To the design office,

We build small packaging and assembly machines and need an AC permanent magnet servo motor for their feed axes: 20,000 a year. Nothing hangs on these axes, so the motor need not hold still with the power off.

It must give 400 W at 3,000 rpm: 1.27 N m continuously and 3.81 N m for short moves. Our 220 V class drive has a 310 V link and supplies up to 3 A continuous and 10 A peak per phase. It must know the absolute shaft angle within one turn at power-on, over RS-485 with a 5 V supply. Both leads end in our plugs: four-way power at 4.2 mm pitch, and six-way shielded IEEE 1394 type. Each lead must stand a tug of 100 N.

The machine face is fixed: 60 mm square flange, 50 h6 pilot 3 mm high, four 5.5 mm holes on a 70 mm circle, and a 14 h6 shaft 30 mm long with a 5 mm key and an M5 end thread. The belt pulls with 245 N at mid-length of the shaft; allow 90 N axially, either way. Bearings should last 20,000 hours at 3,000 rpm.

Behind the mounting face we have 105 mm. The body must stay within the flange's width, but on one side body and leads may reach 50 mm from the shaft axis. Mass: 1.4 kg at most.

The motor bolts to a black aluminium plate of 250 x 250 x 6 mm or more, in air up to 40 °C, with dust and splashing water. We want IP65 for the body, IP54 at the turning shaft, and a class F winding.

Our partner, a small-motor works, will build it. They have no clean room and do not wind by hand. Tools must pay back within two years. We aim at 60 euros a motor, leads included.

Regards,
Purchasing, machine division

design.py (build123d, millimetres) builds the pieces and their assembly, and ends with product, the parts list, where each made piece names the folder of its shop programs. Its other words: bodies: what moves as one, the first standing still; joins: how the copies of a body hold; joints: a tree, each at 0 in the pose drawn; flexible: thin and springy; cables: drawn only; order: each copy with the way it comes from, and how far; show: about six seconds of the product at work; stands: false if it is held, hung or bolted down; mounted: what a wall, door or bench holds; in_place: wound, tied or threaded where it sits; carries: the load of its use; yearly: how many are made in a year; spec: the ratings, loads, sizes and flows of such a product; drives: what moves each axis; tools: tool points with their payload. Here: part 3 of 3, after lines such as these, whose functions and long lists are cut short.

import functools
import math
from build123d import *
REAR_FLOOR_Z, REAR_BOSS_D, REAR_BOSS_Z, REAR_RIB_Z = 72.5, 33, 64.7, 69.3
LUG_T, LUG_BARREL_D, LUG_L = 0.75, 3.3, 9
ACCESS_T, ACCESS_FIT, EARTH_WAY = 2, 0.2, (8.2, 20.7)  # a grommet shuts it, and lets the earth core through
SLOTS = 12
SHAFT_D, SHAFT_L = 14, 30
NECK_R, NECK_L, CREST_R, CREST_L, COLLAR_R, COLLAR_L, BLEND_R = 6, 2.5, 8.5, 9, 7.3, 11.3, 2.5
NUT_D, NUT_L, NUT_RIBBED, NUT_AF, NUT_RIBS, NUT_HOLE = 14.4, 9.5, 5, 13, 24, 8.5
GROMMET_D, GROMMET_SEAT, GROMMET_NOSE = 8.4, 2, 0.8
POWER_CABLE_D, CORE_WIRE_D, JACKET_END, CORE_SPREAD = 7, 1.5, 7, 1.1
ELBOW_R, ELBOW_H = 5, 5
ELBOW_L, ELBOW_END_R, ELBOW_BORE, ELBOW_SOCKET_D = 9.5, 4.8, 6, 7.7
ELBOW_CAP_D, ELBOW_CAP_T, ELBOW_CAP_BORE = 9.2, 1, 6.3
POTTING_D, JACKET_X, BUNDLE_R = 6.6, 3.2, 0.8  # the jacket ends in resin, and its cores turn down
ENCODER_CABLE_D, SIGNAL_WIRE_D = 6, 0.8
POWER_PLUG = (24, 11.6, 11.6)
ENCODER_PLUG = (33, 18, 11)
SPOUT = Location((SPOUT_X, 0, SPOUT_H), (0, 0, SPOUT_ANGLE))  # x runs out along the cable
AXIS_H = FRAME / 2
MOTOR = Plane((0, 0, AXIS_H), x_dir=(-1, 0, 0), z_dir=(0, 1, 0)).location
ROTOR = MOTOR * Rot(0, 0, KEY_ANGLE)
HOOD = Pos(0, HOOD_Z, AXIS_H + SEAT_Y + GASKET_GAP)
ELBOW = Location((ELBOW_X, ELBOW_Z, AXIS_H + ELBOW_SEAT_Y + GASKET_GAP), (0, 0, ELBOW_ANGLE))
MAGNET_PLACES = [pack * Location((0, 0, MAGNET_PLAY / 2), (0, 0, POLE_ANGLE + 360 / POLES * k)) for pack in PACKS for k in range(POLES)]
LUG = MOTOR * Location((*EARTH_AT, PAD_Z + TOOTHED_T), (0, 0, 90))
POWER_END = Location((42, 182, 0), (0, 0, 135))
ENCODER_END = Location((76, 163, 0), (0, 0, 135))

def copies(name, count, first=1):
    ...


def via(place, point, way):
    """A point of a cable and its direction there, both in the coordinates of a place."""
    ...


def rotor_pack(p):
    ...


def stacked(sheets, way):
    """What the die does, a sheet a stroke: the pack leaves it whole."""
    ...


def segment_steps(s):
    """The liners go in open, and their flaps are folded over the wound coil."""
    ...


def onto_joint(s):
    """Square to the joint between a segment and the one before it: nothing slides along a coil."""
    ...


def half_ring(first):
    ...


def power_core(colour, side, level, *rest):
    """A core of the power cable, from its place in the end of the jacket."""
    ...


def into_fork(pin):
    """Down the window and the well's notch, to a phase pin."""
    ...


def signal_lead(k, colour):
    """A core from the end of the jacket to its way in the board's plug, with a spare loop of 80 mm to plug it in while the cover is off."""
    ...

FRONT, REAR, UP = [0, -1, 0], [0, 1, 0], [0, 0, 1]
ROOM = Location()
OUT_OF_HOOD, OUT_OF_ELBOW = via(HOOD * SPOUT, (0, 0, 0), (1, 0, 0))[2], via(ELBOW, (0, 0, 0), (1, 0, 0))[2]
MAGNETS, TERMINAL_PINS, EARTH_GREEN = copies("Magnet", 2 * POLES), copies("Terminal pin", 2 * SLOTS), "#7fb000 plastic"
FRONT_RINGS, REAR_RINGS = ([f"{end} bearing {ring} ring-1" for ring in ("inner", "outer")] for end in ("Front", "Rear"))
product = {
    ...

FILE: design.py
    # Supply and wiring; the servo drive, with the fuse, the overload trip and the stop circuit, is a box of its own.
    #   Phases U, V, W: from the drive's 310 V link, 2.7 A rated and 8.8 A peak; power plug, three unbroken cores of 0.5 mm2 (ETFE, 600 V, 150 C),
    #     phase pins, winding board, terminal pins, twelve coils in star. All live metal lies in resin.
    #   Earth: power plug, green and yellow core, which is the longest, lug on a toothed washer and the rear shield's bare pad;
    #     bare joint faces and the screws carry it on.
    #   5 V, 0.1 A: from the drive; encoder plug, shielded cable, board plug, encoder board. The same cable returns the angle on an RS-485 pair.
    #   3.3 V, 0.06 A: regulator on the encoder board (150 C), for sensor, controller, clock and line driver (125 C). The controller reports its temperature to the drive.
    #     The board's 0.3 W leave through its planes and the heat pad: with the cover at 110 C the board has 114 C, the regulator's junction 117 and the sensor's 119.
    "cables": [
        {"d": POWER_CABLE_D, "finish": "black rubber", "through": [
            via(HOOD * SPOUT, (JACKET_END, 0, 0), (1, 0, 0)), via(HOOD * SPOUT, (COLLAR_L + NUT_L + GROMMET_NOSE, 0, 0), (1, 0, 0)),
            via(ROOM, (31, 24, 57.5), (0.65, -0.45, -0.6)), via(ROOM, (52, 22, 32), (0.5, 0.25, -0.8)), via(ROOM, (68, 80, 3.5), (0, 1, 0)),
            via(POWER_END, (-4, 0, POWER_PLUG[2] / 2), (1, 0, 0)), via(POWER_END, (5, 0, POWER_PLUG[2] / 2), (1, 0, 0))]},
        {"d": ENCODER_CABLE_D, "finish": "black rubber", "through": [
            via(ELBOW, (JACKET_X, 0, ELBOW_H), (1, 0, 0)), via(ELBOW, (ELBOW_L + ELBOW_CAP_T, 0, ELBOW_H), (1, 0, 0)),
            via(ROOM, (28.5, 66.5, 61.8), (0.75, -0.65, -0.2)), via(ROOM, (54, 53, 52), (0.8, -0.25, -0.5)), via(ROOM, (77, 54, 33), (0.65, 0.3, -0.7)), via(ROOM, (96, 112, 3), (0.1, 1, 0)),
            via(ENCODER_END, (-4, 0, ENCODER_PLUG[2] / 2), (1, 0, 0)), via(ENCODER_END, (5, 0, ENCODER_PLUG[2] / 2), (1, 0, 0))]},
        power_core("red plastic", 1, 1, *into_fork(0)),  # U
        power_core("white plastic", 1, -1, *into_fork(1)),  # V
        power_core("blue plastic", -1, -1, *into_fork(2)),  # W
        power_core(EARTH_GREEN, -1, 1, via(HOOD, (-6.4, 2.6, 1.5), (-0.4, 0.35, -1)), via(MOTOR, (8.2, 25.4, 68.8), (0.05, -1, 0.15)),
                   via(MOTOR, (*EARTH_WAY, REAR_FLOOR_Z + ACCESS_T / 2), (0, -0.1, 1)), via(MOTOR, (13.5, 18, 80), (0.9, -0.4, 0)), via(LUG, (LUG_L, 0, LUG_BARREL_D / 2), (-1, 0, 0))),
        *[signal_lead(k, colour) for k, colour in enumerate(("red plastic", "black plastic", "tin", "blue plastic", "yellow plastic"))],  # 5 V, ground, shield, A, B
    ],
    # Washers come captive on their screws. Screws without a lock washer go in with thread-locker; the cap screws take 0.3 N m.
    "order": [
        *[{"group": f"segment {s + 1}", "steps": segment_steps(s)} for s in range(SLOTS)],
        *[{"group": f"half ring {k + 1}", "steps": half_ring(k * SLOTS // 2)} for k in (0, 1)],
        {"group": "winding board", "steps": [{"put": ["Winding board-1"]}, {"put": copies("Phase pin", 3), "from": REAR, "travel": 5}]},
        {"group": "stator", "steps": [  # the resin's mould seats on the stack's front face; the phase pins slide in its core
            {"put": ["@half ring 1"]}, {"put": ["@half ring 2"], "from": onto_joint(SLOTS // 2), "travel": 30},
            {"put": ["@winding board"], "from": REAR, "travel": 10},
            {"put": ["Stator resin-1"], "in_place": "poured"}]},
        *[{"group": f"rotor pack {p + 1}", "steps": stacked(rotor_pack(p), way)} for p, way in enumerate((REAR, FRONT))],
        {"group": "rotor", "steps": [
            {"put": ["Shaft-1"]},
            *[{"put": [piece], "from": REAR, "travel": 62} for piece in ("Balance plate-1", "@rotor pack 1", "@rotor pack 2")],
            *[{"put": [piece], "from": via(place, (0, 0, 0), (1, 0, 0))[2], "travel": 5} for piece, place in zip(MAGNETS, MAGNET_PLACES)],
            {"put": ["Balance plate-2"], "from": REAR, "travel": 25},
            {"put": ["Magnet wrap-1"], "in_place": "wound"},
            {"put": FRONT_RINGS, "from": FRONT, "travel": 50},
            {"put": ["Circlip-1"], "from": FRONT, "travel": 35},
            {"put": REAR_RINGS, "from": REAR, "travel": 20}]},
        {"group": "rear shield", "steps": [{"put": ["Rear shield-1"]}, {"put": ["O-ring-2"], "from": FRONT, "travel": 10}]},
        {"group": "front shield", "steps": [{"put": ["Front shield-1"]}, {"put": ["O-ring-1"], "from": REAR, "travel": 10}]},
        {"group": "elbow", "steps": [  # built on the encoder cable's end: the cap is threaded on, the ring is crimped and the grommet pushed on, and all go in with the cable
            {"put": ["Encoder elbow-1"]},
            {"put": ["Encoder grommet-1"], "from": OUT_OF_ELBOW, "travel": 10},
            {"put": ["Crimp ring-1"], "from": OUT_OF_ELBOW, "travel": 10},
            {"put": ["Elbow cap-1"], "from": OUT_OF_ELBOW, "travel": 10},
            {"put": ["Potting-1"], "in_place": "poured"}]},
        {"group": "cover", "steps": [  # the cores pass the cover's hole before their contacts are clipped into the board plug
            {"put": ["Encoder cover-1"]},
            {"put": ["Heat pad-1"], "from": FRONT, "travel": 20},
            {"put": ["Elbow gasket-1"], "from": UP, "travel": 5},
            {"put": ["@elbow"], "from": UP, "travel": 10},
            {"put": copies("Elbow screw", 2), "from": UP, "travel": 15}]},
        {"group": "hood", "steps": [  # built on the power cable's end: the jacket goes straight in through nut, clamp, grommet and spout, and only its cores turn down
            {"put": ["Power hood-1"]},
            {"put": ["Power grommet-1"], "from": OUT_OF_HOOD, "travel": 10},
            {"put": ["Cable clamp-1"], "from": OUT_OF_HOOD, "travel": 10},
            {"put": ["Gland nut-1"], "from": OUT_OF_HOOD, "travel": 15}]},
        {"group": "cap", "steps": [{"put": ["Bearing cap-1"]}, {"put": ["Shaft seal-1"], "from": REAR, "travel": 10}]},
        {"group": "encoder board", "steps": [{"put": ["Encoder board-1"]}, {"put": ["Encoder socket-1"], "from": REAR, "travel": 5}]},
        {"put": ["Stator housing-1"]},
        {"put": ["Dowel-1"], "from": FRONT, "travel": 10},
        {"put": ["Dowel-2"], "from": REAR, "travel": 10},
        {"put": ["@stator"], "from": REAR, "travel": 50},  # its key runs in the housing's groove
        {"put": ["@rear shield"], "from": REAR, "travel": 20},  # clocked by the dowel; it touches nothing on the stator
        {"put": ["@front shield"], "from": FRONT, "travel": 15},
        {"put": copies("Spring washer", 4), "from": FRONT, "travel": 10},
        {"put": copies("Tie screw", 4), "from": FRONT, "travel": 70},
        {"put": ["Hood gasket-1"], "from": UP, "travel": 8},
        {"put": ["@hood"], "from": UP, "travel": 15},  # its cores go down the window, and are drawn out through the opening in the shield's floor
        {"put": copies("Hood washer", 2), "from": UP, "travel": 20},
        {"put": copies("Hood screw", 2), "from": UP, "travel": 20},
        # standing on its flange: the phase cores are cut to length, laid in the forks and soldered through that opening
        {"put": ["Joint potting-1"], "in_place": "poured"},
        {"put": ["Access grommet-1"], "from": REAR, "travel": 10},  # threaded on the earth core, on which the lug is then crimped
        {"put": ["Toothed washer-1"], "from": REAR, "travel": 10},
        {"put": ["Earth lug-1"], "from": REAR, "travel": 10},
        {"put": ["Earth screw-1"], "from": REAR, "travel": 15},  # bond and insulation are tested before the rotor goes in
        {"put": ["Wave washer-1"], "from": FRONT, "travel": 80},
        {"put": ["@rotor"], "from": FRONT, "travel": 85},
        {"put": ["Cap O-ring-1"], "from": FRONT, "travel": 40},
        {"put": ["@cap"], "from": FRONT, "travel": 40},
        {"put": copies("Cap screw", 3), "from": FRONT, "travel": 15},
        {"put": ["Key-1"], "from": via(ROTOR, (0, 0, 0), (0, 1, 0))[2], "travel": 10},
        {"put": ["Encoder hub-1"], "from": REAR, "travel": 10},
        {"put": ["Hub screw-1"], "from": REAR, "travel": 15},
        {"put": ["Encoder magnet-1"], "from": REAR, "travel": 5},
        {"put": ["Encoder carrier-1"], "from": REAR, "travel": 10},
        {"put": ["@encoder board"], "from": REAR, "travel": 10},
        {"put": copies("Encoder screw", 3), "from": REAR, "travel": 20},
        {"put": ["Cover gasket-1"], "from": REAR, "travel": 20},
        {"put": ["Board plug-1"], "from": UP, "travel": 25},
        {"put": ["@cover"], "from": REAR, "travel": 20},
        {"put": copies("Cover screw", 4), "from": REAR, "travel": 25},
        {"put": ["Power plug-1", "Encoder plug-1"], "from": UP, "travel": 15},  # they come on their cables' far ends
    ],
    "show": [*[{"move": {"shaft": angle}, "seconds": 0.6} for angle in (90, 180, 360)], {"move": {"shaft": 1440}, "seconds": 2.4, "steady": True}, {"move": {"shaft": 0}, "seconds": 2}],
    "carries": [{"on": ["Shaft-1"], "newtons": 245}],
    "stands": False,  # in use it is bolted by its flange
    "mounted": ["Front shield-1"],
    "spec": {
        "grams": 1200,
        "volts": 220, "watts": 400, "ip": 54,  # three phases from the drive; the power at the shaft; the lip seal's rating
        "mates": [["Front shield-1", "PCD 70"], ["Shaft-1", "M5"]],
        "loads": [{"joint": "shaft", "newton_metres": 3.81}, {"on": "Shaft-1", "newtons": 90, "way": REAR, "at": [0, -SHAFT_L, AXIS_H]}],
    },
}
